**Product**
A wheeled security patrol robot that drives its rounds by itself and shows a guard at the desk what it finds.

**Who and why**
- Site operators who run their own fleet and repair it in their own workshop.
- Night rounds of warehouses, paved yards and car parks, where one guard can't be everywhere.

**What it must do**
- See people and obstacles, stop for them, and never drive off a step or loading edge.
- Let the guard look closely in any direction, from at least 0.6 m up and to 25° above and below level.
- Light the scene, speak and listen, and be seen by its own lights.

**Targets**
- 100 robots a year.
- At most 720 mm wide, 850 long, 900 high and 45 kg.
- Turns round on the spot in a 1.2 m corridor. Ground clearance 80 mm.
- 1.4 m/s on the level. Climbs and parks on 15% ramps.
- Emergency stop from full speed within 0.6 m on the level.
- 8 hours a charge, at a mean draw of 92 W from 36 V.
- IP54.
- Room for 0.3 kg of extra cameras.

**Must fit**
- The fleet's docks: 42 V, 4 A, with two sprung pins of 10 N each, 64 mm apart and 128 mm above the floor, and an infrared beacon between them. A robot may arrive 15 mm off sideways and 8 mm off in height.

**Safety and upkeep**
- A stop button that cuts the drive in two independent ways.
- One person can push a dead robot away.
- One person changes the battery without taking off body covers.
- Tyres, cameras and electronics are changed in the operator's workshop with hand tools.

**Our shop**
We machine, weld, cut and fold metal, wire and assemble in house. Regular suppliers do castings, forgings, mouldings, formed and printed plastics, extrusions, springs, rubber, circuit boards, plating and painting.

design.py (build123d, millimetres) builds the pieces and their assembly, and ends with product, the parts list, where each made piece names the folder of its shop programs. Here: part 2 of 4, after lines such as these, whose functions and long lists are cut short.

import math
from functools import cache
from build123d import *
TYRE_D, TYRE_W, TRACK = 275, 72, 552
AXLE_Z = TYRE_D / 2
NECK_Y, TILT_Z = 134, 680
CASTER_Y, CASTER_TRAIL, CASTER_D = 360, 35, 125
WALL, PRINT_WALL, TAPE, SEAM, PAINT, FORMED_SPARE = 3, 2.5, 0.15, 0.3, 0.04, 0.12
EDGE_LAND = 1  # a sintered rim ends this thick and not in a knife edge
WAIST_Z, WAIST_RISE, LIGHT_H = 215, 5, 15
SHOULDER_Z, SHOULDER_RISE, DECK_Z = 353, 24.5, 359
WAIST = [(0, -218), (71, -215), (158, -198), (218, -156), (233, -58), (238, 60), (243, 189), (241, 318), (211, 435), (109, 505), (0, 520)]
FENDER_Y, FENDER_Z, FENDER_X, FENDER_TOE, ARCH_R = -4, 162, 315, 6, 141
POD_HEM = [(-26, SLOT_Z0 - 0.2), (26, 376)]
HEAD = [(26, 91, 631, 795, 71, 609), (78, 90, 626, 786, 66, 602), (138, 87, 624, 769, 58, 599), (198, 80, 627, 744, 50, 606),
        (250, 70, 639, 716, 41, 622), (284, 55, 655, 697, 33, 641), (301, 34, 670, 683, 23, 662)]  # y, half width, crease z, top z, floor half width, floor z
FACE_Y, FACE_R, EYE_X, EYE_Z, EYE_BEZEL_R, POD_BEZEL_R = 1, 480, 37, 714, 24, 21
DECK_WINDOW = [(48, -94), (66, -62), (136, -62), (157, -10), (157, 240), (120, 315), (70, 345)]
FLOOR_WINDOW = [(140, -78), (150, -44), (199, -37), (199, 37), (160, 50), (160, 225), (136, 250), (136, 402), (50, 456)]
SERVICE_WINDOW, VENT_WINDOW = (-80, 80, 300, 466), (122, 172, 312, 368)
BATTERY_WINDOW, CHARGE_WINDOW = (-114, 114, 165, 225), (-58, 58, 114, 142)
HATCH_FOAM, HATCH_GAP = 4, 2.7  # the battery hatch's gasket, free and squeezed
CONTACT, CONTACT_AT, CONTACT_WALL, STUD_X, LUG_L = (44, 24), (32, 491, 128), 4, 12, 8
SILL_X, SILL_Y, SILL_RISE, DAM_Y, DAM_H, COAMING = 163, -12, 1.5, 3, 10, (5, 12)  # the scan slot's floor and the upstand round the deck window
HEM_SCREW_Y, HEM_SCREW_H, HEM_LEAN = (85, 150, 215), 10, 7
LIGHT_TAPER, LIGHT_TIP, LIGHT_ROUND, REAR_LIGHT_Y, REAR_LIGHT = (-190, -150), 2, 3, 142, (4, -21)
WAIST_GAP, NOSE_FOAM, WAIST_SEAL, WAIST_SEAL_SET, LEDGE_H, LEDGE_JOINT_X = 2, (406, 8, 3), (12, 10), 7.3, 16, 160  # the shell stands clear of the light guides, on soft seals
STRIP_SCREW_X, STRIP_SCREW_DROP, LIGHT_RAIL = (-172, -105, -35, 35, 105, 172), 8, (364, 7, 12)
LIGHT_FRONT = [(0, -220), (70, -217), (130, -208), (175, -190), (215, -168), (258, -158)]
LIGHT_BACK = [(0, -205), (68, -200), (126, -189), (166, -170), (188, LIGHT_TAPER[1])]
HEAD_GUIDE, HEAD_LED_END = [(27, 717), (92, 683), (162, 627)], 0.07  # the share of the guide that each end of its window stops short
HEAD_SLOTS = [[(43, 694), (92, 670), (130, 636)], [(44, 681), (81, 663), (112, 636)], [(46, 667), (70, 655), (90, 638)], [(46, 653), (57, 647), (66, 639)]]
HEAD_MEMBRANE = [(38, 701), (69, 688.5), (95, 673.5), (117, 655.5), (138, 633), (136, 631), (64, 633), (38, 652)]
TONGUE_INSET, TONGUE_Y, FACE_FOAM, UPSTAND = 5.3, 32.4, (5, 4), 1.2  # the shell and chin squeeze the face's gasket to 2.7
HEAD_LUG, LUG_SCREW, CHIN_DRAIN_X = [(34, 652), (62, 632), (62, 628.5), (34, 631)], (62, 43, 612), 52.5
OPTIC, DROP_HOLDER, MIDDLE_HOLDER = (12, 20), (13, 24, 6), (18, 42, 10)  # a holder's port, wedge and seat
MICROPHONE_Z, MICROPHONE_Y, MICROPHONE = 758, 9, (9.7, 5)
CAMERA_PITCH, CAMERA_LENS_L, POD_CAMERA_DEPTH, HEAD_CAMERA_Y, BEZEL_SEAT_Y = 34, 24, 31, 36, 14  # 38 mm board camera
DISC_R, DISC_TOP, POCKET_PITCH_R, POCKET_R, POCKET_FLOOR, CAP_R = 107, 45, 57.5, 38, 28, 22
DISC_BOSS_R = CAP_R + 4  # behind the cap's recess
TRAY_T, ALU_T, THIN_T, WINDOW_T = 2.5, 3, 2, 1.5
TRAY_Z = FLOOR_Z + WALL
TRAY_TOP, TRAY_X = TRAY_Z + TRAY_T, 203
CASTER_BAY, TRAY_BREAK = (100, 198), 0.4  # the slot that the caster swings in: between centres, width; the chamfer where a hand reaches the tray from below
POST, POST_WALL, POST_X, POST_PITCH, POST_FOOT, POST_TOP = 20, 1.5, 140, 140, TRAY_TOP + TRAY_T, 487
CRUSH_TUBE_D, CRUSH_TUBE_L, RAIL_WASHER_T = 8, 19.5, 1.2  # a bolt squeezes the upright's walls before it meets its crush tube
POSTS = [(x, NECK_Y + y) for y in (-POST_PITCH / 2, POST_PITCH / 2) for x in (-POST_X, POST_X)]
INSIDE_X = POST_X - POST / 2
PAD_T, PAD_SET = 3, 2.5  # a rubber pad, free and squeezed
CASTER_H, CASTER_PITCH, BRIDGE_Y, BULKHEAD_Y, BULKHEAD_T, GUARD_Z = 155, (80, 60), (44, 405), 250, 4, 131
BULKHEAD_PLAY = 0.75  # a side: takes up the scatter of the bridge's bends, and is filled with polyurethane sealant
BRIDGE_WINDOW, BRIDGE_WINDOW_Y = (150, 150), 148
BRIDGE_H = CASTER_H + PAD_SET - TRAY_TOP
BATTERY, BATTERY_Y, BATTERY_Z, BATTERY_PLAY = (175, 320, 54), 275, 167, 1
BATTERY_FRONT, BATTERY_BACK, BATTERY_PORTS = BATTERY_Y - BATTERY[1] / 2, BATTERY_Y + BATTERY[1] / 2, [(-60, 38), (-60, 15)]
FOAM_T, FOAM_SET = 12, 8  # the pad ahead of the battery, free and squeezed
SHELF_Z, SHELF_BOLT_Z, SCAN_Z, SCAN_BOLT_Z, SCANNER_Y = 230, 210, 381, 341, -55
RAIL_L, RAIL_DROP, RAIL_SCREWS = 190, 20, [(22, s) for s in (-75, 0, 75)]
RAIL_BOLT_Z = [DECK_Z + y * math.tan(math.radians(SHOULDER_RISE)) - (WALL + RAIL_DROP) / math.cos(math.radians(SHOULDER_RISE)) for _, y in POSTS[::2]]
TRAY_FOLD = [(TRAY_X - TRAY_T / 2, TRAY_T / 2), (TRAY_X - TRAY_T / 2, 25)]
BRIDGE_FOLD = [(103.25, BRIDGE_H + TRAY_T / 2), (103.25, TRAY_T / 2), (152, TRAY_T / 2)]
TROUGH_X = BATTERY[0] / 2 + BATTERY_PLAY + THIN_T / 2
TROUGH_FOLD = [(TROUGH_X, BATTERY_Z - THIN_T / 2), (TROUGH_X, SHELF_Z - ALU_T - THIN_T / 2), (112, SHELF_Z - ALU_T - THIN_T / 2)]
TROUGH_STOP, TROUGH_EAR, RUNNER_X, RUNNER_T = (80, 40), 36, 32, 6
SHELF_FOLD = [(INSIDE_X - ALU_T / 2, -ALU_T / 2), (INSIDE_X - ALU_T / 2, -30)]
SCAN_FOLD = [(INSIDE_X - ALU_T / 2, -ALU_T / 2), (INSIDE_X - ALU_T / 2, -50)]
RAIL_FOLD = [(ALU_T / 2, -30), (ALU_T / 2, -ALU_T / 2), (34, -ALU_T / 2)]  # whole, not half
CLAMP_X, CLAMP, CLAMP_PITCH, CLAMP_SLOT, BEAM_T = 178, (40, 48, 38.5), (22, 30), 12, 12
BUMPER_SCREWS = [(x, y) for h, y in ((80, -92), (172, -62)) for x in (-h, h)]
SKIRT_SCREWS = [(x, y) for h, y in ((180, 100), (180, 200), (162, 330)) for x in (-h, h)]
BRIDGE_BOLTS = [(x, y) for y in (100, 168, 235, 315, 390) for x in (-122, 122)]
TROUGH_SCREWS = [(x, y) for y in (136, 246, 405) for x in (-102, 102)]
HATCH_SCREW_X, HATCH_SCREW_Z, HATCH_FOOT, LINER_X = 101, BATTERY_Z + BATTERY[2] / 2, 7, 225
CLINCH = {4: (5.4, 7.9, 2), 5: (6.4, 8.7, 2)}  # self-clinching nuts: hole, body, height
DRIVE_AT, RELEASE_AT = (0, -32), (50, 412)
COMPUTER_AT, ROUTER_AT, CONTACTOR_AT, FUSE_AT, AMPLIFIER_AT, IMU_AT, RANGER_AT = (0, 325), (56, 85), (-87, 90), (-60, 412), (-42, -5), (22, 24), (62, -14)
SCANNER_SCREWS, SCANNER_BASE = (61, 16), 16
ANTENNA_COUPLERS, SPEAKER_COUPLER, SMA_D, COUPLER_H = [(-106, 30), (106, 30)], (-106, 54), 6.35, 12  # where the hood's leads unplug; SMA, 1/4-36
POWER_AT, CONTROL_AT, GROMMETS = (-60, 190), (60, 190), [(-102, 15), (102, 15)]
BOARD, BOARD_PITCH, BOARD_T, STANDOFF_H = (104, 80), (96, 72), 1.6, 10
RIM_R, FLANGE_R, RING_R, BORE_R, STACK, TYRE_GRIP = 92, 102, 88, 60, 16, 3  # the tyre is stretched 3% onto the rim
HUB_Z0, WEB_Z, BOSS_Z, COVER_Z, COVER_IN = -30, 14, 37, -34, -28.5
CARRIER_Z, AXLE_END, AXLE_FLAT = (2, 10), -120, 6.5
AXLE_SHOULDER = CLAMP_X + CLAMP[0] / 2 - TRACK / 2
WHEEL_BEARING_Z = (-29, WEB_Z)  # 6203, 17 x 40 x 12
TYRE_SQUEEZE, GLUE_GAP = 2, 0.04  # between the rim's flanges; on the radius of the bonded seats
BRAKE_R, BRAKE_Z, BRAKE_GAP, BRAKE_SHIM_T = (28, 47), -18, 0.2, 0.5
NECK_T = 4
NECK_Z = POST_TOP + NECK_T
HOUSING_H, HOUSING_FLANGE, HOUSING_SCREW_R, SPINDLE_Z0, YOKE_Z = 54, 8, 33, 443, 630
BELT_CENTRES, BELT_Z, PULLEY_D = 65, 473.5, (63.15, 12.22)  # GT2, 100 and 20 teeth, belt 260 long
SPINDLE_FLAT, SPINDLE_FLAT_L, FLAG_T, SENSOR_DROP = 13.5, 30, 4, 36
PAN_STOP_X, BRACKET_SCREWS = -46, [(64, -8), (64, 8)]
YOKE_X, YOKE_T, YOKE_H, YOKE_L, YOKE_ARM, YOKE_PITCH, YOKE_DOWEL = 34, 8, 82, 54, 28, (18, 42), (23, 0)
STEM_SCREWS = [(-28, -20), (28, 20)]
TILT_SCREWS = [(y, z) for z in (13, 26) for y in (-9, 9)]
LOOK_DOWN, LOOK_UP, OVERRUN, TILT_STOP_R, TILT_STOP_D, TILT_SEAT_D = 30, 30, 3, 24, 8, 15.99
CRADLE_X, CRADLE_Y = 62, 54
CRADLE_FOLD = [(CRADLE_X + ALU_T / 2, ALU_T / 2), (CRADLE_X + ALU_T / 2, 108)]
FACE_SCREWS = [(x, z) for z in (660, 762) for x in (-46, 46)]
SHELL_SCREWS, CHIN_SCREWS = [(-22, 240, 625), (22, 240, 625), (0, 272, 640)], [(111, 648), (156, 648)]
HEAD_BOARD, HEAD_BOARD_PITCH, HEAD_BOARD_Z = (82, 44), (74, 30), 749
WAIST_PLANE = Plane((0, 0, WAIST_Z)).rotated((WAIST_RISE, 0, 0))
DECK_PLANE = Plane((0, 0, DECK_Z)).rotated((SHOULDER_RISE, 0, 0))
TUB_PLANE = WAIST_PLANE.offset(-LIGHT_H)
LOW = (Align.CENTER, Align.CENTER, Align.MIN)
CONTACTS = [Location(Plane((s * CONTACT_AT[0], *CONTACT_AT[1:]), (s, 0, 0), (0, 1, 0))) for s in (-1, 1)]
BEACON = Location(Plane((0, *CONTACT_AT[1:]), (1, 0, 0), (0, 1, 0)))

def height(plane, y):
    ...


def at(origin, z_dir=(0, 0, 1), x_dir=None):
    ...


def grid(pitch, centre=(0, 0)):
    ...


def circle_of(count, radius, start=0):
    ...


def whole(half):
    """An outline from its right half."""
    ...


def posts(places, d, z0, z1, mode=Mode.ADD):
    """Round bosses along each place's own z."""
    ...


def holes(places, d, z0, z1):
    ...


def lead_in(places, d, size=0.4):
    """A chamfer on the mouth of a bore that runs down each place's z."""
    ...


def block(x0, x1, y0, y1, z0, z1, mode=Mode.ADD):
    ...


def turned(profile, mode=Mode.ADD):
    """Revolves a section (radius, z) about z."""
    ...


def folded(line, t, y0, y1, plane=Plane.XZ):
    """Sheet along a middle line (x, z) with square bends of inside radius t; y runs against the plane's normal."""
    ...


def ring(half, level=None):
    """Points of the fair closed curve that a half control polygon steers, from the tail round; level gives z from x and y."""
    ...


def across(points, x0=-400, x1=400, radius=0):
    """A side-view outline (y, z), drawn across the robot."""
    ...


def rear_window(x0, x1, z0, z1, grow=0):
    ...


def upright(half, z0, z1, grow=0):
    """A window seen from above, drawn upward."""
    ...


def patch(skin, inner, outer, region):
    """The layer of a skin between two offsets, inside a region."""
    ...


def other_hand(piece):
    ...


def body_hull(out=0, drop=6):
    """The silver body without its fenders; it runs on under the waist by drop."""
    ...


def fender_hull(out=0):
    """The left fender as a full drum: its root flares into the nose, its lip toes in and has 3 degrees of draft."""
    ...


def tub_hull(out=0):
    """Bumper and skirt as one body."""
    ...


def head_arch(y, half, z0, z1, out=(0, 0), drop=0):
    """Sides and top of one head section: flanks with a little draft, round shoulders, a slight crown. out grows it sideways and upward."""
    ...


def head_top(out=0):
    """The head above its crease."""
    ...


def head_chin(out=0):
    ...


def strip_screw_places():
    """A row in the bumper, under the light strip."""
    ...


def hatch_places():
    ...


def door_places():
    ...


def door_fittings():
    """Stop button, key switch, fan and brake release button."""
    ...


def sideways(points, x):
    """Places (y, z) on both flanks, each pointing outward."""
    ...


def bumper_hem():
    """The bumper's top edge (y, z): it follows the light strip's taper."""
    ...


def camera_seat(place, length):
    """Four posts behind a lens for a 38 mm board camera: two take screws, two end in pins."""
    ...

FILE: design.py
def make_hood_block():
    """Bonded on the deck; takes one of the hood's side screws"""
    screw = Rot(0, 90 - HEM_LEAN, 0)
    with BuildPart() as p:
        block(-11, 0, -9, 9, TAPE - HEM_SCREW_H, 5)
        split(bisect_by=Plane(screw).offset(-WALL - TAPE), keep=Keep.BOTTOM)
        chamfer(p.faces().sort_by(Axis.Z)[-1].edges(), 1)
        holes([screw], 2.3, -12, 0)
    return p.part


def make_deck_coaming():
    """Bonded round the deck window and sealed to the pod's cheeks: what runs in under the hood passes outside it and leaves at the slot's ends"""
    wide, high = COAMING
    ends = (POD_HEM[1][0] + 0.05, 400)
    with BuildPart() as p:
        add(upright(DECK_WINDOW, 340, 560, 1 + wide))
        add(upright(DECK_WINDOW, 340, 560, 1), mode=Mode.SUBTRACT)
        add(across([(y, height(DECK_PLANE.offset(lift), y)) for lift, ys in ((0, ends), (high, ends[::-1])) for y in ys]), mode=Mode.INTERSECT)
    return p.part


def make_service_cover():
    """Carries stop button, key switch, fan and brake release; the fuses and the release's cells stand right behind it"""
    stop, key, fan, release = door_fittings()
    with BuildPart() as p:
        add(patch(body_hull, 1.5, 3.7, rear_window(*SERVICE_WINDOW, 14)))
        posts(door_places(), 11, -3, 7)
        holes(door_places(), 4.5, -8, 8)
        posts([stop, key], 44, -0.5, 4)
        holes([stop, key], 22.3, -2, 6)  # IEC 60947-5-1 panel hole
        posts([release], 22, 0.5, 4.5)
        holes([release], 12.2, -2, 6)
        with BuildPart():  # the duct makes the fan blow out through the slots
            posts([fan], 64, -12, 5)
            holes([fan], 57, -12, 5)
            posts([fan * Pos(x, y) for x, y in grid((50, 50))], 8, -12, 5)
            add(body_hull(2.5), mode=Mode.INTERSECT)
        holes([fan * Pos(x, y) for x, y in grid((50, 50))], 2.8, -12, -1)
        with Locations(fan), GridLocations(0, 7, 1, 7):
            Box(33, 3.5, 24, mode=Mode.SUBTRACT)
    return p.part


def make_service_gasket():
    """2 thick; the cover's bosses stop it at 1.4"""
    return patch(body_hull, 0.1, 2.1, rear_window(*SERVICE_WINDOW, 12) - rear_window(*SERVICE_WINDOW, 2))


def make_vent_filter():
    """Pushed into the shell's window behind the inlet slots; changed through the service opening"""
    return patch(body_hull, -4.9, 0.1, rear_window(*VENT_WINDOW, 1))


def make_well_liner_left():
    """Bonded in the fender: shuts the wheel well, and its apron sheds the spray outside the skirt"""
    inside = -WALL - TAPE
    with BuildPart() as p:
        block(LINER_X, LINER_X + 22, -180, 180, 180, 340)
        add(across([(y, height(WAIST_PLANE, y) + z) for y, z in ((-180, 0), (-60, 0), (-60, 2.5), (-180, 2.5))], 204, LINER_X + 1))
        add(fender_hull(inside), mode=Mode.INTERSECT)
        with BuildPart(mode=Mode.SUBTRACT):
            block(LINER_X + THIN_T, 260, -180, 180, 180, 340)
            add(fender_hull(inside - THIN_T), mode=Mode.INTERSECT)
        split(bisect_by=WAIST_PLANE.offset(0.5))
        add(across([(y, height(WAIST_PLANE, y) + z) for y, z in ((-80, 4), (-55, -23), (138, -23), (138, 4))], LINER_X, LINER_X + THIN_T))
    return p.part


def make_well_liner_right():
    return other_hand(make_well_liner_left())


def make_service_frame():
    """Bonded inside the service opening"""
    x0, x1, z0, z1 = SERVICE_WINDOW
    with BuildPart() as p:
        add(patch(body_hull, -7, -WALL - TAPE, rear_window(x0, x1, z0, z1, 12)))
        add(rear_window(x0 + 19, x1 - 19, z0, z1), mode=Mode.SUBTRACT)
        holes(door_places(), 13, -3, 8)
        posts(door_places(), 12, -13, -3)
        holes(door_places(), 5, -14, 0)
    return p.part


def make_battery_hatch():
    """Its two feet press the battery against the pad and are screwed to the trough's ears, so the skirt carries none of the pack"""
    outside = HATCH_GAP + PRINT_WALL
    with BuildPart() as p:
        add(patch(tub_hull, HATCH_GAP, outside, rear_window(*BATTERY_WINDOW, 11)))
        add(patch(tub_hull, -5, HATCH_FOAM, rear_window(*BATTERY_WINDOW, -1.5) - rear_window(*BATTERY_WINDOW, -4)))  # a stiff lip inside the window
        with BuildPart():
            posts(hatch_places(), 16, 0, 80)
            add(tub_hull(HATCH_FOAM), mode=Mode.INTERSECT)
        with Locations(*hatch_places()):
            block(-27, 9, -14, 14, 0, HATCH_FOOT)
        holes(hatch_places(), 11, HATCH_FOOT, 90)
        holes(hatch_places(), 5.5, 0, HATCH_FOOT)
    return p.part


def make_hatch_gasket():
    return patch(tub_hull, 0.1, HATCH_FOAM, rear_window(*BATTERY_WINDOW, 9) - rear_window(*BATTERY_WINDOW, 3))


def make_charge_block():
    """Insulates the two plates that the dock's sprung contacts press on; the beacon receiver sits between them"""
    face = CONTACT_AT[1]
    with BuildPart() as p:
        add(rear_window(*CHARGE_WINDOW, 6))
        add(tub_hull(TAPE), mode=Mode.SUBTRACT)
        add(rear_window(*CHARGE_WINDOW, -1.5))
        block(-80, 80, face - 23, face + 1, 100, 220, Mode.INTERSECT)
        with BuildPart(mode=Mode.SUBTRACT):
            add(rear_window(*CHARGE_WINDOW, -4))
            block(-80, 80, 400, face - CONTACT_WALL, 100, 220, Mode.INTERSECT)
        with Locations(*CONTACTS):
            Box(CONTACT[0] + 0.4, CONTACT[1] + 0.4, 2, align=LOW, mode=Mode.SUBTRACT)
        holes([contact * Pos(STUD_X, 0) for contact in CONTACTS], 4.5, -CONTACT_WALL, 0)
        with BuildSketch(*(Plane(contact * Pos(LUG_L / 2 - STUD_X, 0)) for contact in CONTACTS)):  # room for the lug
            SlotCenterToCenter(LUG_L, 13)
        extrude(amount=-CONTACT_WALL, mode=Mode.SUBTRACT)
        holes([BEACON], OPTIC[0] + 0.3, -CONTACT_WALL, 2)
    return p.part


def make_charge_contact():
    """Two flush studs: one holds the plate, the other's nut clamps the lug straight on the brass"""
    with BuildPart() as p:
        with BuildSketch():
            RectangleRounded(*CONTACT, 2)
        extrude(amount=THIN_T)
        holes(grid((2 * STUD_X, 0)), 4, 0, THIN_T)
    return p.part


def front_band(front, back):
    with BuildSketch() as s:
        with BuildLine():
            a, b = Spline(*whole(front)), Spline(*whole(back))
            for end in (0, 1):
                corner = ((a @ end).X, (b @ end).Y)
                Polyline(a @ end, corner, b @ end)
        make_face()
    return s.sketch


def light_bevel():
    """The plane that tapers the front strip's ends, in the strip's own frame."""
    a, b = (TUB_PLANE.to_local_coords(Vector(0, y, z)) for y, z in bumper_hem()[1:3])
    return Plane(a, (1, 0, 0), Vector(1, 0, 0).cross(b - a))


def make_front_light_guide():
    with BuildPart() as p:
        extrude(front_band(LIGHT_FRONT, LIGHT_BACK), LIGHT_H, dir=(0, 0, 1))
        fillet(p.edges().sort_by(SortBy.LENGTH)[-2:], LIGHT_ROUND)
        split(bisect_by=light_bevel())
    return p.part


def make_light_rail():
    """Screwed inside the bumper's top edge; widens the bed that the light guide is bonded on"""
    length, deep, high = LIGHT_RAIL
    region = across([(y, height(TUB_PLANE, y) - drop) for y, drop in ((-230, TAPE), (-230, high), (-150, high), (-150, TAPE))], -length / 2, length / 2)
    with BuildPart() as p:
        add(patch(tub_hull, -WALL - deep, -WALL - TAPE, region))
        holes(strip_screw_places(), 2.3, -12, 0)
    return p.part


def make_nose_gasket():
    """Under the shell's edge; the guide's top falls outward here"""
    length, wide, thick = NOSE_FOAM
    with BuildPart() as p:
        with BuildSketch():
            for setback, mode in ((4.3, Mode.ADD), (4.3 + wide, Mode.SUBTRACT)):
                with Locations((0, setback)):
                    add(front_band(LIGHT_FRONT, LIGHT_BACK), mode=mode)
            Rectangle(length, 600, mode=Mode.INTERSECT)
        extrude(amount=thick, dir=(0, 0, 1))
    return p.part


def make_front_led_tape():
    with BuildPart() as p:
        with BuildSketch(Plane.XY.offset(5)):
            with Locations((0, 2)):
                add(front_band(LIGHT_FRONT, LIGHT_BACK))
            with Locations((0, 0.1)):
                add(front_band(LIGHT_FRONT, LIGHT_BACK), mode=Mode.SUBTRACT)
            Rectangle(260, 600, mode=Mode.INTERSECT)
        extrude(amount=8, dir=(0, 0, 1))
    return p.part


def rear_band(outer, inner):
    """A band beside the waist line, behind the fenders."""
    points = ring(WAIST)
    with BuildSketch() as s:
        for out, mode in ((outer, Mode.ADD), (inner, Mode.SUBTRACT)):
            grown = [p + (points[(k + 1) % len(points)] - points[k - 1]).normalized().rotate(Axis.Z, 90) * out for k, p in enumerate(points)]
            add(Face(Wire([Edge.make_spline(grown, periodic=True, parameters=list(range(len(points) + 1)))])), mode=mode)
        with Locations((0, REAR_LIGHT_Y)):
            Rectangle(600, 600, align=(Align.CENTER, Align.MIN), mode=Mode.INTERSECT)
    return s.sketch


def make_rear_light_guide():
    with BuildPart() as p:
        extrude(rear_band(*REAR_LIGHT), LIGHT_H, dir=(0, 0, 1))
        fillet([e for e in p.edges() if e.length > 100 and e.bounding_box().max.Y > ring(WAIST)[0].Y], LIGHT_ROUND)
    return p.part


def make_waist_seal():
    """A dam along the rear guide's inner edge: run-off stays outside it and falls forward into the wheel wells."""
    wide, high = WAIST_SEAL
    with BuildPart() as p:
        extrude(rear_band(REAR_LIGHT[1] + wide, REAR_LIGHT[1]), high, dir=(0, 0, 1))
        fillet([e for e in p.edges().group_by(Axis.Z)[-1] if e.length > 100], 5)
    return p.part


def waist_ledge(x0, x1):
    """Three lengths, bonded inside the shell and butted in sealant. They press the waist seal by 2.7, so it stays tight over a scatter of 2 either way"""
    inside, own = -WALL - TAPE, WAIST_PLANE.location.inverse()
    with BuildPart() as p:
        extrude(Pos(0, 0, WAIST_SEAL_SET) * rear_band(0, REAR_LIGHT[1] - 3), LEDGE_H, dir=(0, 0, 1))
        block(x0, x1, 0, 600, 0, 50, Mode.INTERSECT)
        with BuildPart(mode=Mode.SUBTRACT):
            add(own * body_hull(inside - THIN_T))
            split(bisect_by=Plane.XY.offset(WAIST_SEAL_SET + WALL))
        add(own * body_hull(inside), mode=Mode.INTERSECT)
        top = p.faces().sort_by(Axis.Z)[-1].edges().filter_by(lambda e: e.length > LEDGE_H)
        chamfer(top.sort_by_distance((0, 0, 0))[0], EDGE_LAND)  # the leaning wall's inner edge
    return p.part


def make_waist_ledge_rear():
    return waist_ledge(-LEDGE_JOINT_X, LEDGE_JOINT_X)


def make_waist_ledge_left():
    return waist_ledge(LEDGE_JOINT_X + SEAM, FENDER_X)


def make_waist_ledge_right():
    return other_hand(make_waist_ledge_left())


def make_rear_led_tape():
    with BuildPart() as p:
        extrude(rear_band(-21.1, -23), 8, dir=(0, 0, 1))
    return p.part


# ======== Head covers

def face_outline(y, inset):
    _, half, crease, top, keel, floor = HEAD[0]
    side = [(half - inset, y, crease + 0.3 * inset), (keel - 0.4 * inset, y, floor + 0.9 * inset)]
    chin = Wire.make_polygon(side + [(-x, y, z) for x, y, z in side[::-1]], close=False)
    return Face(Wire([head_arch(y, half, crease, top, (-inset, -inset), -0.3 * inset), *chin.edges()]))


def face_drum(inset):
    return Solid.make_cylinder(FACE_R - inset, 300, Plane((-150, FACE_Y + FACE_R, 700), (0, 1, 0), (1, 0, 0)))


def eyes(y):
    return [at((x, y, EYE_Z), (0, -1, 0), (1, 0, 0)) for x in (-EYE_X, EYE_X)]


def microphone_place():
    return at((0, MICROPHONE_Y, MICROPHONE_Z), (0, -1, 0))


def make_head_face():
    back = HEAD[0][0]
    with BuildPart() as p:
        extrude(face_outline(back - 5, 0), 30, dir=(0, -1, 0))
        add(face_drum(0), mode=Mode.INTERSECT)
        fillet(p.faces().sort_by(Axis.Y)[0].edges(), 3)
        extrude(face_outline(back - 5, TONGUE_INSET), TONGUE_Y - back + 5, dir=(0, 1, 0))  # the shadow groove, and a tongue under the shells
        with BuildPart():  # an upstand backs the gasket and leads any seepage down to the chin's drains
            extrude(face_outline(TONGUE_Y, TONGUE_INSET - UPSTAND), UPSTAND, dir=(0, -1, 0))
            split(bisect_by=Plane.XY.offset(HEAD[0][2] + 5))
        with BuildPart(mode=Mode.SUBTRACT):
            extrude(face_outline(TONGUE_Y + 1, TONGUE_INSET + THIN_T), 40, dir=(0, -1, 0))
            add(face_drum(PRINT_WALL), mode=Mode.INTERSECT)
        posts(eyes(BEZEL_SEAT_Y), 62, -2, 10.5)
        holes(eyes(BEZEL_SEAT_Y), 2 * EYE_BEZEL_R + 0.3, 0, 20)
        holes(eyes(BEZEL_SEAT_Y), 24, -3, 1)
        with Locations(*eyes(FACE_Y + 6)):
            Cone(25, 32, 7, align=LOW, mode=Mode.SUBTRACT)
        for eye in eyes(HEAD_CAMERA_Y):
            camera_seat(eye, HEAD_CAMERA_Y - BEZEL_SEAT_Y - 1)
        posts([microphone_place()], MICROPHONE[0] + 4, -4, 3)
        holes([microphone_place()], MICROPHONE[0] + 0.3, -4, 0)
        holes([microphone_place()], 3, 0, 8)
        holes([microphone_place()], 8, 3, 8)
        legs = [at((x, CRADLE_Y, z), (0, -1, 0)) for x, z in FACE_SCREWS]
        with BuildPart():
            posts(legs, 8, 0, CRADLE_Y)
            add(face_drum(1), mode=Mode.INTERSECT)
        holes(legs, 2.3, 0, 9)
    return p.part


def make_face_gasket():
    """Stuck round the face's tongue, its ends butted under the chin"""
    wide, thick = FACE_FOAM
    with BuildPart() as p:
        extrude(face_outline(HEAD[0][0], TONGUE_INSET - thick), wide, dir=(0, 1, 0))
        extrude(face_outline(HEAD[0][0], TONGUE_INSET), wide, dir=(0, 1, 0), mode=Mode.SUBTRACT)
    return p.part


def side_slots(arcs, width):
    """Arc slots (y, z) through the head's left flank."""
    with BuildPart() as p:
        with BuildSketch(Plane.YZ.offset(80)):
            for points in arcs:
                SlotArc(Edge.make_three_point_arc(*points), width)
        extrude(amount=20, dir=(1, 0, 0))
    return p.part


def led_arc(end=HEAD_LED_END):
    """The part of the light guide's line that is lit from behind."""
    arc = Edge.make_three_point_arc(*HEAD_GUIDE)
    return [tuple(arc @ share)[:2] for share in (end, 0.5, 1 - end)]


def make_head_shell():
    slots = side_slots([*HEAD_SLOTS, led_arc()], 3)
    with BuildPart() as p:
        add(head_top())
        add(head_top(-PRINT_WALL), mode=Mode.SUBTRACT)
        add([slots, slots.mirror(Plane.YZ)], mode=Mode.SUBTRACT)
    return p.part


def make_head_led():
    """Stuck over the window behind the light guide"""
    return patch(head_top, -PRINT_WALL - 1.7, -PRINT_WALL - 0.1, side_slots([led_arc(0.06)], 6))


def make_head_membrane():
    """Stuck inside the shell behind the four slots: passes air, stops rain and dust"""
    return patch(head_top, -PRINT_WALL - 0.6, -PRINT_WALL - 0.1, across(HEAD_MEMBRANE, 70, 100, 2))


def make_head_bracket():
    """Bonded in the shell's tail; takes three screws from under the chin"""
    with BuildPart() as p:
        block(-90, 90, 232, 280, 660, 674)
        add(head_top(-PRINT_WALL - TAPE), mode=Mode.INTERSECT)
        with BuildPart(mode=Mode.SUBTRACT):
            block(-90, 90, 234, 278, 662, 675)
            add(head_top(-PRINT_WALL - 2.5), mode=Mode.INTERSECT)
        for x, y, z in SHELL_SCREWS:
            posts([(x, y)], 8, z + 3, 661)
        holes(SHELL_SCREWS, 2.3, 3, 15)
    return p.part


def make_head_lug_left():
    """Bonded in the shell's front corner; its screw draws the shell down on the face's gasket and keeps the flank in"""
    x, y, z = LUG_SCREW
    crease = HEAD[0][2]
    with BuildPart() as p:
        add(across(HEAD_LUG, 84, 95))
        block(x, 95, y - 3.5, y + 3.5, crease, crease + 6)
        add(head_top(-PRINT_WALL - TAPE), mode=Mode.INTERSECT)
        posts([(x, y)], 8, z + 3, crease + 6)
        holes([LUG_SCREW], 2.3, 3, 15)
    return p.part


def make_head_lug_right():
    return other_hand(make_head_lug_left())


def head_screws():
    x, y, z = LUG_SCREW
    return [*SHELL_SCREWS, (-x, y, z), (x, y, z)]


def make_head_insert_left():
    (y0, z0), (y1, z1), (y2, z2) = HEAD_GUIDE
    with BuildPart() as p:
        with BuildSketch(Plane.YZ.offset(70)):
            with BuildLine():
                ThreePointArc(*HEAD_GUIDE)
                Polyline((y2, z2), (90, z2 + 1), (y0 + 3, z2 + 6), (y0 + 3, z0 - 5), (y0, z0))
            make_face()
        extrude(amount=30, dir=(1, 0, 0))
        add([side_slots(HEAD_SLOTS, 3), side_slots([HEAD_GUIDE], 5.4)], mode=Mode.SUBTRACT)
        add(head_top(1.5), mode=Mode.INTERSECT)
        add(head_top(TAPE), mode=Mode.SUBTRACT)
    return p.part


def make_head_insert_right():
    return other_hand(make_head_insert_left())


def make_head_light_guide_left():
    with BuildPart() as p:
        add(patch(head_top, TAPE, 2.2, side_slots([HEAD_GUIDE], 5)))
        block(60, 100, HEAD[0][0] + 0.5, 200, HEAD_GUIDE[2][1] - 0.5, 760, Mode.INTERSECT)
    return p.part


def make_head_light_guide_right():
    return other_hand(make_head_light_guide_left())


def neck_sweep(half):
    """The room that the stem sweeps in the chin as the head tilts, to beyond the stop pins."""
    down, up = LOOK_DOWN + OVERRUN, LOOK_UP + OVERRUN
    edge = lambda angle, s, t: (NECK_Y + s * (half * math.cos(math.radians(angle)) + t * math.sin(math.radians(angle))),
                                TILT_Z + half * math.sin(math.radians(angle)) - t * math.cos(math.radians(angle)))
    return across([edge(down, -1, 44), edge(down, -1, 140), edge(up, 1, 140), edge(up, 1, 44)], -half, half)


def make_chin():
    arm = CRADLE_X + ALU_T
    with BuildPart() as p:
        add(head_chin())
        add(head_chin(-PRINT_WALL), mode=Mode.SUBTRACT)
        split(bisect_by=Plane.XY.offset(HEAD[-1][2] - 2 * SEAM - EDGE_LAND), keep=Keep.BOTTOM)  # the land at the tail
        with BuildPart():  # the well round the neck and four lugs, cut off inside the wall
            add(neck_sweep(47.5))
            for x in (-arm - 4, arm):
                for y, z in CHIN_SCREWS:
                    block(x, x + 4, y - 6, y + 6, 596, z + 5)
            with BuildPart(mode=Mode.INTERSECT):
                add(head_chin(-1))
                block(-70, 70, 40, 225, 622, 700)
        add(neck_sweep(45), mode=Mode.SUBTRACT)
        holes([at((0, NECK_Y, TILT_Z), (1, 0, 0))], 135, -49, 49)
        holes(sideways(CHIN_SCREWS, arm), 3.4, 0, 4)
        with BuildPart():
            posts(head_screws(), 11, -12, 3)
            add(head_chin(-1), mode=Mode.INTERSECT)
        holes(head_screws(), 6.6, -15, 0)
        holes(head_screws(), 3.4, 0, 3)
        holes(grid((2 * CHIN_DRAIN_X, 0), (0, NECK_Y)), 3, 590, 605)  # drains
    return p.part


def make_stem():
    """The neck that pans. Its curved shield closes the chin's opening at every tilt."""
    tilt = [at((0, 0, TILT_Z), (1, 0, 0))]
    with BuildPart() as p:
        posts(tilt, 132, -47, 47)
        block(-50, 50, -70, 70, TILT_Z + 18, 760, Mode.SUBTRACT)
        with BuildSketch(Plane.XZ):
            with BuildLine():
                Polyline((43.5, 612), (43.5, 640), (0, 640), (0, 558), (44, 558), (44, 578))
                ThreePointArc((44, 578), (43, 587), (40, 596))
                ThreePointArc((40, 596), (42.5, 604), (43.5, 612))
            make_face()
        revolve(axis=Axis.Z)
        turned([(39.2, 595.4), (42, 595.4), (42, 596.6), (39.2, 596.6)], Mode.SUBTRACT)  # the seam at the waist
        holes(tilt, 127, -48, 48)
        posts([(0, 0)], 80, 614, YOKE_Z)
        turned([(0, 557), (41.5, 557), (41.5, 580), (37.5, 596), (37.5, 606), (28, 616), (28, 631), (0, 631)], Mode.SUBTRACT)
        holes(STEM_SCREWS, 2.3, YOKE_Z - 10, YOKE_Z)
    return p.part


# ======== Wheel covers

def make_wheel_disc():
    rim, t = TYRE_W / 2 + 1, PRINT_WALL
    with BuildPart() as p:
        with BuildSketch(Plane.XZ):
            with BuildLine():
                TangentArc((0, DISC_TOP), (DISC_R - 2, rim), tangent=(1, 0))
                Polyline((DISC_R - 2, rim), (DISC_R, rim - 2), (DISC_R, POCKET_FLOOR - t), (0, POCKET_FLOOR - t), (0, DISC_TOP))
            make_face()
        revolve(axis=Axis.Z)
        with BuildPart(mode=Mode.SUBTRACT):
            turned([(0, 20), (DISC_R - t, 20), (DISC_R - t, rim - t), (70, DISC_TOP - 6), (DISC_BOSS_R, DISC_TOP - 3), (DISC_BOSS_R, BOSS_Z), (0, BOSS_Z)])
            add(disc_pockets(t - 0.5), mode=Mode.SUBTRACT)
        add(disc_pockets(0), mode=Mode.SUBTRACT)
        extrude(cap_outline(0.3, BOSS_Z + t), 10, mode=Mode.SUBTRACT)
        holes(DISC_SCREWS, 3.4, BOSS_Z, DISC_TOP)
    return p.part


def disc_pockets(grow):
    """Three hexagonal pockets, each with a step in its wall, which slopes 1 in 4."""
    floor = POCKET_FLOOR - grow
    with BuildPart() as p:
        for x, y in circle_of(3, POCKET_PITCH_R):
            for z, r in ((floor, POCKET_R - 6), (floor + 4, POCKET_R - 5), (floor + 4.3, POCKET_R - 3 - grow / 4), (DISC_TOP + 1, POCKET_R + 0.5)):
                with BuildSketch(Plane.XY.offset(z)), Locations((x, y)):
                    RegularPolygon(r + grow, 6, rotation=30)
            loft(ruled=True)
    return p.part


def cap_outline(grow, z):
    with BuildSketch(Plane.XY.offset(z)) as s:
        RegularPolygon(CAP_R + 2 + grow, 3, rotation=60)
        fillet(s.vertices(), 2.5)
    return s.sketch


def make_wheel_cap():
    z0 = BOSS_Z + PRINT_WALL
    with BuildPart() as p:
        extrude(cap_outline(0, z0), DISC_TOP + 1 - z0)
        chamfer(p.faces().sort_by(Axis.Z)[-1].edges(), 1)
        holes(DISC_SCREWS, 7, z0, DISC_TOP + 2)  # a key reaches the disc's screws through the cap
    return p.part


# ======== Frame

def tray_nuts():
    return BUMPER_SCREWS + SKIRT_SCREWS + grid((144, 60), DRIVE_AT)


def clamp_bolts():
    return [p for x in (CLAMP_X, -CLAMP_X) for p in grid(CLAMP_PITCH, (x, 0))]


def make_tray():
    with BuildPart() as p:
        folded(whole(TRAY_FOLD), TRAY_T, -105, 405)
        with BuildSketch():
            Polygon(*whole([(175, -105), (194, -70), (194, -45), (210, -45), (210, 255), (194, 255), (194, 290), (152, 405)]), align=None)
            with Locations((0, CASTER_Y + CASTER_BAY[0] / 2)):
                SlotCenterToCenter(*CASTER_BAY, rotation=90, mode=Mode.SUBTRACT)
        extrude(amount=30, dir=(0, 0, 1), mode=Mode.INTERSECT)
        underside = p.faces().sort_by(Axis.Z)[0]
        chamfer([e for e in underside.edges() if e.center().Y > BULKHEAD_Y and abs(e.center().X) < BRIDGE_FOLD[-1][0]], TRAY_BREAK)
        for d, places in ((CLINCH[4][0], tray_nuts()), (6.6, POSTS + BRIDGE_BOLTS), (9, clamp_bolts())):
            holes(places, d, 0, TRAY_T)
    return p.part


def make_caster_bridge():
    """The chassis' backbone: a hat that runs from the caster to the axle, with all four uprights on its flanges."""
    with BuildPart() as p:
        folded(whole(BRIDGE_FOLD), TRAY_T, *BRIDGE_Y)
        holes(BRIDGE_BOLTS + POSTS, 6.6, 0, TRAY_T)
        holes(grid(CASTER_PITCH, (0, CASTER_Y)), 8, BRIDGE_H, BRIDGE_H + TRAY_T)  # flush studs for the caster's plate
        with BuildSketch(Plane.XY.offset(BRIDGE_H)), Locations((0, BRIDGE_WINDOW_Y)):
            RectangleRounded(*BRIDGE_WINDOW, 25)
        extrude(amount=TRAY_T, mode=Mode.SUBTRACT)
    return p.part


def make_caster_bulkhead():
    """Bedded in sealant across the bridge: shuts it against the caster's spray."""
    with BuildPart() as p:
        with BuildSketch() as s:
            Rectangle(2 * (BRIDGE_FOLD[0][0] - BULKHEAD_PLAY) - TRAY_T, BRIDGE_H - TAPE, align=LOW[1:])
            fillet(s.vertices().group_by(Axis.Y)[-1], TRAY_T)
        extrude(amount=BULKHEAD_T)
    return p.part

def make_caster_guard():
    """Bonded over the rear of the skirt's floor window; shuts the bridge's rear."""
    front, foot, half = BRIDGE_Y[1] + 0.5, TRAY_Z + TAPE, BRIDGE_FOLD[0][0]
    with BuildPart() as p:
        add(upright([(x + 4, y + 4) for x, y in FLOOR_WINDOW], foot, GUARD_Z))
        block(-half, half, front, front + THIN_T, foot, TRAY_TOP + BRIDGE_H + TRAY_T)
        split(bisect_by=Plane.XZ.offset(-front), keep=Keep.BOTTOM)
        with BuildPart(mode=Mode.SUBTRACT):
            add(upright([(x + 1.5, y + 1.5) for x, y in FLOOR_WINDOW], foot, GUARD_Z - THIN_T))
            block(-150, 150, front + THIN_T, 480, foot, GUARD_Z, Mode.INTERSECT)
        block(5 - half, half - 5, front, front + THIN_T, foot, GUARD_Z - THIN_T, Mode.SUBTRACT)
    return p.part


def make_caster_pad():
    with BuildPart() as p:
        with BuildSketch():
            RectangleRounded(104, 84, 8)
        extrude(amount=PAD_T)
        holes(grid(CASTER_PITCH), 15, 0, PAD_T)
    return p.part


def make_battery_pad():
    with BuildPart() as p:
        with BuildSketch():
            RectangleRounded(TROUGH_STOP[0] - 4, TROUGH_STOP[1] - 6, 3)
        extrude(amount=FOAM_T)
    return p.part


def make_battery_trough():
    """Hangs under the electronics deck. The battery slides in from the tail against the stop; the ears' bends lead it in."""
    t, (_, floor), (edge, _) = THIN_T, TROUGH_FOLD[0], TROUGH_FOLD[-1]
    stop, ears = BATTERY_FRONT - FOAM_SET - t / 2, BATTERY_BACK - t / 2
    y0, y1 = stop + 2.5 * t, ears - 2.5 * t
    with BuildPart() as p:
        folded(whole(TROUGH_FOLD), t, y0, y1)
        folded([(y0, floor), (stop, floor), (stop, BATTERY_Z + TROUGH_STOP[1])], t, -TROUGH_STOP[0] / 2, TROUGH_STOP[0] / 2, Plane.YZ)
        for s in (-1, 1):
            folded([(s * TROUGH_X, y1), (s * TROUGH_X, ears), (s * edge, ears)], t, -TROUGH_EAR / 2, TROUGH_EAR / 2, Plane.XY.offset(HATCH_SCREW_Z))
        holes(TROUGH_SCREWS, CLINCH[4][0], SHELF_Z - ALU_T - t, SHELF_Z)
        holes(hatch_places(), CLINCH[5][0], -t, 0)
    return p.part


def make_battery_runner():
    """Bonded under the deck: holds the battery down and off the screws' tips. x runs rearward, y down."""
    high, length = SHELF_Z - ALU_T - BATTERY_Z - BATTERY[2] - BATTERY_PLAY, BATTERY[1] - 10
    with BuildPart() as p:
        with BuildSketch():
            Polygon((-length / 2, 0), (length / 2, 0), (length / 2, 2), (length / 2 - 20, high), (-length / 2, high), align=None)
        extrude(amount=RUNNER_T)
    return p.part


def upright_holes():
    return [z - POST_FOOT for z in (SHELF_BOLT_Z, SCAN_BOLT_Z, *RAIL_BOLT_Z)]


def make_upright():
    with BuildPart() as p:
        with BuildSketch():
            RectangleRounded(POST, POST, 2)
            RectangleRounded(POST - 2 * POST_WALL, POST - 2 * POST_WALL, 0.5, mode=Mode.SUBTRACT)
        extrude(amount=POST_TOP - POST_FOOT)
        holes([at((0, 0, z), (1, 0, 0)) for z in upright_holes()], CRUSH_TUBE_D + 0.1, -POST, POST)
    return p.part


def module_screws():
    return grid((0, 32), FUSE_AT) + grid((62, 0), AMPLIFIER_AT) + grid((40, 0), IMU_AT) + grid((46, 0), RANGER_AT) + grid((66, 0), RELEASE_AT)


def unit_screws():
    return grid((168, 100), COMPUTER_AT) + grid((110, 0), ROUTER_AT) + grid((54, 0), CONTACTOR_AT)


def board_posts():
    return grid(BOARD_PITCH, POWER_AT) + grid(BOARD_PITCH, CONTROL_AT)


def make_electronics_deck():
    with BuildPart() as p:
        folded(whole(SHELF_FOLD), ALU_T, -35, BATTERY_BACK)
        for d, places in ((3, module_screws()), (CLINCH[4][0], unit_screws()), (4.2, board_posts()), (4.5, TROUGH_SCREWS), (24, GROMMETS)):
            holes(places, d, -ALU_T, 0)
        holes(sideways([(y, SHELF_BOLT_Z - SHELF_Z) for _, y in POSTS[::2]], INSIDE_X), 5.5, -ALU_T, 0)
    return p.part


def make_scanner_deck():
    with BuildPart() as p:
        folded(whole(SCAN_FOLD), ALU_T, -42, 80)
        with BuildSketch() as tongue:
            Polygon(*whole([(40, -69), (54, -42)]), align=None)
            fillet(tongue.vertices().group_by(Axis.Y)[0], 8)
        extrude(amount=ALU_T, dir=(0, 0, -1))
        with BuildSketch(), Locations((0, 30)):
            RectangleRounded(180, 56, 12)
        extrude(amount=-ALU_T, mode=Mode.SUBTRACT)
        holes(grid(SCANNER_SCREWS, (0, SCANNER_Y)), 3, -ALU_T, 0)
        for d, places in ((16, [(0, SCANNER_Y + 15)]), (6.5, ANTENNA_COUPLERS), (8.2, [SPEAKER_COUPLER])):
            holes(places, d, -ALU_T, 0)
        holes(sideways([(POSTS[0][1], z - SCAN_Z) for z in (SCAN_BOLT_Z, RAIL_BOLT_Z[0])], INSIDE_X), 5.5, -ALU_T, 0)
    return p.part


def make_shell_rail():
    pitch = POST_PITCH / math.cos(math.radians(SHOULDER_RISE))
    with BuildPart() as p:
        folded(RAIL_FOLD, ALU_T, -RAIL_L / 2, RAIL_L / 2)
        holes(RAIL_SCREWS, CLINCH[4][0], -ALU_T, 0)
        holes([at((0, y, -RAIL_DROP), (1, 0, 0)) for y in (-pitch / 2, pitch / 2)], 5.5, 0, ALU_T)
    return p.part


def make_axle_clamp():
    """The axle's flat stands 0.5 above the block, so the beam's screws squeeze it; they are tightened to 8 N m."""
    with BuildPart() as p:
        with BuildSketch():
            RectangleRounded(*CLAMP[:2], 3)
        extrude(amount=CLAMP[2])
        holes([at((0, 0, AXLE_Z - TRAY_TOP), (1, 0, 0))], 16, -30, 30)
        lead_in([at((CLAMP[0] / 2, 0, AXLE_Z - TRAY_TOP), (1, 0, 0))], 16)
        block(-30, 30, -CLAMP_SLOT / 2, CLAMP_SLOT / 2, AXLE_Z - TRAY_TOP + 3, 50, Mode.SUBTRACT)
        holes(grid(CLAMP_PITCH), 9, 0, CLAMP[2])
    return p.part


def make_axle_beam():
    """Caps both clamps. With the tray as the lower chord it carries the wheels' bending moment."""
    with BuildPart() as p:
        with BuildSketch():
            RectangleRounded(2 * CLAMP_X + CLAMP[0], CLAMP[1], 3)
            SlotOverall(2 * CLAMP_X - CLAMP[0], CLAMP[1] - 2 * BEAM_T, mode=Mode.SUBTRACT)
        extrude(amount=BEAM_T)
        holes(clamp_bolts(), 8, 0, BEAM_T)
    return p.part


# ======== Hub motor. Sections are (radius, z).

SEAT_R, JOURNAL_R, SHIM_T = 19.99, 8.495, 0.3  # 6203: the turning outer rings are tight in 40 N7, the standing inner rings slide on 17 g5; the shim is picked to set the end play
MAGNET_SEAT_R, STATOR_SEAT_R = RING_R + GLUE_GAP, BORE_R - GLUE_GAP
CARRIER_R, KEYWAY = 11, (7.5, 13.8)  # DIN 6885 for a 22 shaft: the floors in axle and carrier
SPIGOT_R, SPIGOT_Z, COVER_POCKET = MAGNET_SEAT_R - 0.03, -22, (25, 83)
O_RING, O_GROOVE = (173, 2), (-27.5, -24.8)  # squeezed 23%, its groove filled to 76%
HUB_OUTSIDE = [(0, BOSS_Z), (23, BOSS_Z), (24, BOSS_Z - 1), (24, WEB_Z + 4), (RIM_R - 1, WEB_Z + 4), (RIM_R, WEB_Z + 2), (RIM_R, HUB_Z0 + 12), (FLANGE_R, HUB_Z0 + 12), (FLANGE_R, HUB_Z0)]
HUB_INSIDE = [(RING_R + 0.7, HUB_Z0), (MAGNET_SEAT_R, HUB_Z0 + 1.7), (MAGNET_SEAT_R, STACK / 2), (RING_R - 5, STACK / 2), (RING_R - 5, WEB_Z),
              (20.5, WEB_Z), (SEAT_R, WEB_Z + 0.5), (SEAT_R, WEB_Z + 12 + SHIM_T), (16, WEB_Z + 12 + SHIM_T), (16, WEB_Z + 13), (0, WEB_Z + 13)]
COVER_OUTSIDE = [(15.5, -37), (21, -37), (24, COVER_Z), (FLANGE_R - 1, COVER_Z), (FLANGE_R, COVER_Z + 1), (FLANGE_R, HUB_Z0)]
COVER_INSIDE = [(SPIGOT_R, HUB_Z0), (SPIGOT_R, SPIGOT_Z - 0.4), (RING_R - 0.4, SPIGOT_Z), (COVER_POCKET[0], SPIGOT_Z), (COVER_POCKET[0], -17.5), (24.5, -17)]
COVER_BORE = [(20.5, -17), (SEAT_R, -17.5), (SEAT_R, WHEEL_BEARING_Z[0]), (15, WHEEL_BEARING_Z[0]), (15, -36.5)]
AXLE_OUTER = [(0, 26), (8, 26), (JOURNAL_R, 25.5), (JOURNAL_R, WEB_Z), (10.75, WEB_Z), (CARRIER_R + 0.02, WEB_Z - 1), (CARRIER_R + 0.02, -2), (12.5, -2)]  # a 6203 needs a shoulder of 21.2
AXLE_INNER = [(12.5, -16), (11.5, -17), (JOURNAL_R, -17), (JOURNAL_R, -40), (8.4, -41), (8.4, AXLE_SHOULDER), (7.98, AXLE_SHOULDER), (7.98, AXLE_END + 1), (7.2, AXLE_END)]
AXLE_BORE, AXLE_BORE_END, KEY_Z, WINDOW_Z, LEAD_WINDOW = 10, -10, 5, -10, (13, 8)
CARRIER_NOSE = [(13, CARRIER_Z[1]), (12, WEB_Z)]  # a 6203's inner ring takes a shoulder of 24.4 at most
CARRIER = [(CARRIER_R + 0.5, -2), (16, -2), (16, CARRIER_Z[0]), (BORE_R - 0.5, CARRIER_Z[0]), (STATOR_SEAT_R, CARRIER_Z[0] + 0.5), (STATOR_SEAT_R, STACK / 2),
           (BORE_R + 3, STACK / 2), (BORE_R + 3, CARRIER_Z[1]), *CARRIER_NOSE, (CARRIER_R, WEB_Z), (CARRIER_R, -1.5)]
COVER_SCREWS, BRAKE_SCREWS, DISC_SCREWS, RIM_SCREWS = circle_of(6, 96.5), circle_of(3, 37, 60), circle_of(3, 9, 60), circle_of(6, 87, 30)
READER_SCREWS, LEAD_WAY = [(-7, 54), (7, 54)], (17, 57, 15, 4)  # the leads' channel: from and to radius, width, depth


def make_hub():
    with BuildPart() as p:
        turned(HUB_OUTSIDE + HUB_INSIDE)
        holes(COVER_SCREWS, 5, HUB_Z0, HUB_Z0 + 12)
        for places, face in ((DISC_SCREWS, BOSS_Z), (RIM_SCREWS, WEB_Z + 4)):
            holes(places, 3, face - 6.5, face)
            holes(places, 2.5, face - 7.5, face)
    return p.part


def make_rim_ring():
    """The rim's outer flange: clamps the tyre against the hub's own, without glue."""
    with BuildPart() as p:
        with BuildSketch():
            Circle(FLANGE_R)
            Circle(RIM_R - 12, mode=Mode.SUBTRACT)
        extrude(amount=ALU_T)
        holes(RIM_SCREWS, 3.4, 0, ALU_T)
    return p.part


def make_brake_shim():
    """Picked from 0.1 to 0.9 to set the brake's gap, which a feeler reaches before the hub goes on. It also covers the leads' channel."""
    with BuildPart() as p:
        with BuildSketch():
            Circle(BRAKE_R[1])
            Circle(BRAKE_R[0], mode=Mode.SUBTRACT)
        extrude(amount=BRAKE_SHIM_T)
        holes(BRAKE_SCREWS, 4.5, 0, BRAKE_SHIM_T)
    return p.part


def make_hub_cover():
    """An O-ring on its spigot seals the hub, which breathes through the hollow axle into the body."""
    with BuildPart() as p:
        turned(COVER_OUTSIDE + COVER_INSIDE + COVER_BORE)
        for (r0, r1), (z0, z1) in ((COVER_POCKET, (COVER_IN, SPIGOT_Z)), ((O_RING[0] / 2, RIM_R), O_GROOVE)):
            turned([(r0, z0), (r1, z0), (r1, z1), (r0, z1)], Mode.SUBTRACT)
        holes(COVER_SCREWS, 5.5, COVER_Z, HUB_Z0)
        holes(BRAKE_SCREWS, 4.5, COVER_Z, COVER_IN)
    return p.part


def make_axle():
    with BuildPart() as p:
        turned(AXLE_OUTER + AXLE_INNER + [(AXLE_BORE / 2, AXLE_END), (AXLE_BORE / 2, AXLE_BORE_END), (0, AXLE_BORE_END + 1.8)])
        block(AXLE_FLAT, 10, -10, 10, AXLE_END, AXLE_SHOULDER + 1, Mode.SUBTRACT)
        with BuildSketch(Plane((KEYWAY[0], 0, KEY_Z), (0, 0, 1), (1, 0, 0))):
            SlotOverall(10, 6)  # DIN 6885 A 6 x 6 x 10
        with BuildSketch(Plane((0, 0, WINDOW_Z), (0, 0, 1), (1, 0, 0))):
            SlotOverall(*LEAD_WINDOW)  # the leads come out here
        extrude(amount=14, mode=Mode.SUBTRACT)
    return p.part


def make_stator_carrier():
    """The leads pass under the brake in a channel on the inner face, away from all that turns. The nose takes the brake's thrust to the outer bearing."""
    r0, r1, wide, deep = LEAD_WAY
    with BuildPart() as p:
        turned(CARRIER)
        block(0, KEYWAY[1], -3, 3, -3, WEB_Z + 1, Mode.SUBTRACT)
        with BuildSketch(Plane.XY.offset(CARRIER_Z[0])), Locations(((r0 + r1) / 2, 0)):
            SlotOverall(r1 - r0, wide)
        extrude(amount=deep, mode=Mode.SUBTRACT)
        for d, places in ((4.5, BRAKE_SCREWS), (3.4, READER_SCREWS)):
            holes(places, d, *CARRIER_Z)
    return p.part


# ======== Neck and head mechanism

HOUSING_OUTSIDE = [(24.5, -NECK_T), (24.9, -NECK_T + 0.4), (24.9, 0), (40, 0), (40, HOUSING_FLANGE), (27, HOUSING_FLANGE), (27, HOUSING_H - 1), (26, HOUSING_H)]
HOUSING_BORE = [(21.3, HOUSING_H), (20.99, HOUSING_H - 0.3), (20.99, HOUSING_H - 7), (19.5, HOUSING_H - 7), (19.5, 7 - NECK_T), (20.99, 7 - NECK_T), (20.99, 0.3 - NECK_T), (21.3, -NECK_T)]  # two 6806, 42 M7
SPINDLE_L, SPINDLE_SHOULDER = YOKE_Z - SPINDLE_Z0, NECK_Z + HOUSING_H - SPINDLE_Z0
SHANK_R = 14.995  # M30 x 1.5 at its foot; the inner rings slide on 30 g5 and are clamped
SPINDLE_SHANK = [(14, 0), (SHANK_R, 1), (SHANK_R, 11), (13.8, 11), (13.8, 14), (SHANK_R, 14), (SHANK_R, SPINDLE_SHOULDER), (17, SPINDLE_SHOULDER),
                 (17, SPINDLE_SHOULDER + 1), (19.2, SPINDLE_SHOULDER + 1), (20, SPINDLE_SHOULDER + 1.8), (20, SPINDLE_L - 8), (27, SPINDLE_L - 8)]
SPINDLE_HEAD = [(27, SPINDLE_L), (11.97, SPINDLE_L), (11.97, SPINDLE_L + 2.5), (11.5, SPINDLE_L + 3)]
HUB_PILOT_D, HUB_FLANGE, HUB_NOSE, TILT_SHIM_T = 18, 4, -26.4, 0.5  # the shims are picked to the cradle's width as bent
TILT_HUB = [(4.3, HUB_NOSE), (5.2, HUB_NOSE), (5.2, -25), (8.4, -25), (HUB_PILOT_D / 2 - 0.02, -24.4), (HUB_PILOT_D / 2 - 0.02, ALU_T), (17.5, ALU_T), (17.5, ALU_T + HUB_FLANGE),
            (4, ALU_T + HUB_FLANGE), (4, HUB_NOSE + 0.3)]
STOP_POST, STOP_THREAD = [(0, -28), (2.5, -28), (3, -27.5), (3, -21), (7.5, -21), (8, -20.5), (8, 0), (0, 0)], 10
SPACER = [(15.05, 0), (17, 0), (17, 6), (15.05, 6)]
SLEEVE_L = HOUSING_H + NECK_T - 2 * 7  # faced to the housing's shoulders within 0.02
PAN_SLEEVE = [(15.5, 0), (17, 0), (17, 1), (19, 3), (19, SLEEVE_L - 3), (17, SLEEVE_L - 1), (17, SLEEVE_L), (15.5, SLEEVE_L), (15.1, SLEEVE_L - 0.4), (15.1, 0.4)]
TILT_SHAFT = (7.98, 2 * CRADLE_X - 4, 3.5)  # diameter, length, height of the flat
HUB_SCREWS, HUB_SET_Z = circle_of(3, 13.5), -16


def make_neck_deck():
    with BuildPart() as p:
        with BuildSketch():
            with Locations((0, 5)):
                RectangleRounded(2 * POST_X + 24, POST_PITCH + 34, 10)
            with Locations((-98, 0), (108, 0)):
                RectangleRounded(44, 96, 10, mode=Mode.SUBTRACT)
            with Locations((0, BELT_CENTRES)):  # NEMA 17, slotted to tension the belt
                SlotCenterToCenter(4, 22.5, rotation=90, mode=Mode.SUBTRACT)
                with GridLocations(31, 31, 2, 2):
                    SlotCenterToCenter(4, 3.4, rotation=90, mode=Mode.SUBTRACT)
        extrude(amount=NECK_T)
        for d, places in ((50, [(0, 0)]), (4.5, circle_of(4, HOUSING_SCREW_R, 45)), (6.6, [*grid((2 * POST_X, POST_PITCH)), (PAN_STOP_X, 0)]), (3.4, BRACKET_SCREWS)):
            holes(places, d, 0, NECK_T)
    return p.part


def make_pan_housing():
    with BuildPart() as p:
        turned(HOUSING_OUTSIDE + HOUSING_BORE)
        holes(circle_of(8, HOUSING_SCREW_R), 4, 0, HOUSING_FLANGE)
    return p.part


def make_pan_spindle():
    with BuildPart() as p:
        turned(SPINDLE_SHANK + SPINDLE_HEAD + [(10, SPINDLE_L + 3), (10, 0)])
        holes(grid(YOKE_PITCH), 4, SPINDLE_L - 8, SPINDLE_L)
        holes([YOKE_DOWEL], 3, SPINDLE_L - 8, SPINDLE_L)
        for x in (-SPINDLE_FLAT - 3, SPINDLE_FLAT):  # two flats key the home flag; one takes the pulley's set screw
            block(x, x + 3, -8, 8, 0, SPINDLE_FLAT_L, Mode.SUBTRACT)
    return p.part


def make_pan_spacer():
    with BuildPart() as p:
        turned(SPACER)
    return p.part


def make_pan_sleeve():
    """Between the inner rings, so that the locknut's force bypasses the balls."""
    with BuildPart() as p:
        turned(PAN_SLEEVE)
    return p.part


def make_home_flag():
    """Its finger trips the home sensor at 0 and meets the stop post 2.5 degrees past each end of the range."""
    with BuildPart() as p:
        with BuildSketch():
            Circle(22)
            Polygon((19, -10), (42, -3), (51, -3), (51, 3), (42, 3), (19, 10), align=None)
            Circle(15.15, mode=Mode.SUBTRACT)
            with Locations(*grid((2 * SPINDLE_FLAT + 3.3, 0))):
                Rectangle(3, 16)
        extrude(amount=FLAG_T)
    return p.part


def make_pan_stop_post():
    with BuildPart() as p:
        turned(STOP_POST)
        holes([(0, 0)], 6, -STOP_THREAD, 0)
        holes([(0, 0)], 5, -STOP_THREAD - 2, 0)
    return p.part


def make_sensor_bracket():
    with BuildPart() as p:
        block(58, 70, -14, 14, -SENSOR_DROP - 4, 0)
        block(25, 58, -9, 9, -SENSOR_DROP - 4, -SENSOR_DROP)
        holes(BRACKET_SCREWS, 2.3, -10, 0)
        holes([(31, 0), (46, 0)], 3.4, -SENSOR_DROP - 4, -SENSOR_DROP)
    return p.part


def make_yoke():
    axis = TILT_Z - YOKE_Z
    with BuildPart() as p:
        with BuildSketch():
            Rectangle(2 * YOKE_X, YOKE_L)
        extrude(amount=YOKE_T)
        with BuildSketch(), Locations(*grid((2 * YOKE_X - YOKE_T, 0))):
            Rectangle(YOKE_T, YOKE_ARM)
        extrude(amount=YOKE_H)
        for d, places in ((24, [(0, 0)]), (4.5, grid(YOKE_PITCH)), (3.4, STEM_SCREWS), (3.1, [YOKE_DOWEL])):
            holes(places, d, 0, YOKE_T)
        holes(sideways([(0, axis)], YOKE_X), TILT_SEAT_D, -YOKE_T, 0)  # F688, 16 M7
        lead_in(sideways([(0, axis)], YOKE_X), TILT_SEAT_D)
        holes(sideways([(y, axis + z) for y, z in TILT_SCREWS], YOKE_X), 3.4, -YOKE_T, 0)
        holes(sideways([(0, axis - TILT_STOP_R)], YOKE_X), TILT_STOP_D - 0.02, -YOKE_T, 0)
    return p.part


def make_tilt_shaft():
    with BuildPart() as p:
        Cylinder(TILT_SHAFT[0] / 2, TILT_SHAFT[1])
        chamfer(p.edges().filter_by(GeomType.CIRCLE), 0.4)
        block(TILT_SHAFT[2], 5, -5, 5, -70, 70, Mode.SUBTRACT)
    return p.part


def make_tilt_hub():
    with BuildPart() as p:
        turned(TILT_HUB)
        holes(HUB_SCREWS, 3.4, ALU_T, ALU_T + HUB_FLANGE)
        holes([at((0, 0, HUB_SET_Z), (1, 0, 0))], 4, 0, 10)
    return p.part


def hub_places():
    return sideways([(NECK_Y, TILT_Z)], CRADLE_X)


def cradle_place():
    return at((0, CRADLE_Y, TILT_Z), (0, 1, 0), (-1, 0, 0))


def make_cradle():
    """x is across, y up from the tilt axis, z back from the face's posts."""
    own, arm = cradle_place().inverse(), CRADLE_X + ALU_T
    with BuildPart() as p:
        folded(whole(CRADLE_FOLD), ALU_T, -38, 20)
        with BuildSketch() as plate:
            with Locations((0, 55)):
                Rectangle(108, 70)
            fillet(plate.vertices().group_by(Axis.Y)[-1], 6)
            with Locations((0, EYE_Z - TILT_Z - 2)):
                RectangleRounded(92, 20, 6, mode=Mode.SUBTRACT)
        extrude(amount=ALU_T)
        with BuildSketch(), Locations((0, -38)):  # room for the chin's well
            RectangleRounded(100, 18, 3)
        extrude(amount=ALU_T, mode=Mode.SUBTRACT)
        holes([(x, z - TILT_Z) for x, z in FACE_SCREWS], 3.4, 0, ALU_T)
        holes(grid(HEAD_BOARD_PITCH, (0, HEAD_BOARD_Z - TILT_Z)), 4.2, 0, ALU_T)
        holes([own * hub for hub in hub_places()], HUB_PILOT_D, 0, ALU_T)  # reamed in line after bending
        holes([own * hub * Pos(x, y) for hub in hub_places() for x, y in HUB_SCREWS], 3, 0, ALU_T)
        holes([own * place for place in sideways(CHIN_SCREWS, arm)], 3, -ALU_T, 0)
        with BuildSketch(*(Plane(own * hub) for hub in hub_places())):  # the stop pins bear 1.2 degrees past the range
            SlotArc(Edge.make_circle(TILT_STOP_R, start_angle=180 - LOOK_DOWN, end_angle=180 + LOOK_UP), TILT_STOP_D + 1)
        extrude(amount=ALU_T + 1, both=True, mode=Mode.SUBTRACT)
    return p.part


def board(size, pitch):
    with BuildPart() as p:
        with BuildSketch():
            RectangleRounded(*size, 3)
        extrude(amount=BOARD_T)
        holes(grid(pitch), 3.2, 0, BOARD_T)
    return p.part


def make_power_board():
    return board(BOARD, BOARD_PITCH)


def make_base_controller():
    return board(BOARD, BOARD_PITCH)


def make_head_board():
    return board(HEAD_BOARD, HEAD_BOARD_PITCH)


# ======== Standard parts

@cache
def button_screw(d, length):
    """ISO 7380."""
    head, high, key = {3: (5.7, 1.65, 2), 4: (7.6, 2.2, 2.5), 5: (9.5, 2.75, 3), 6: (10.5, 3.3, 4), 8: (14, 4.4, 5)}[d]
    with BuildPart() as p:
        turned([(0, -length), (0.39 * d, -length), (d / 2, 0.12 * d - length), (d / 2, 0), (head / 2, 0), (head / 2, 0.15 * high), (0.45 * head, 0.4 * high), (0.65 * key, high), (0, high)])
        with BuildSketch(Plane.XY.offset(high)):
            RegularPolygon(key / 2, 6, major_radius=False)
        extrude(amount=-0.6 * high, mode=Mode.SUBTRACT)
    return p.part
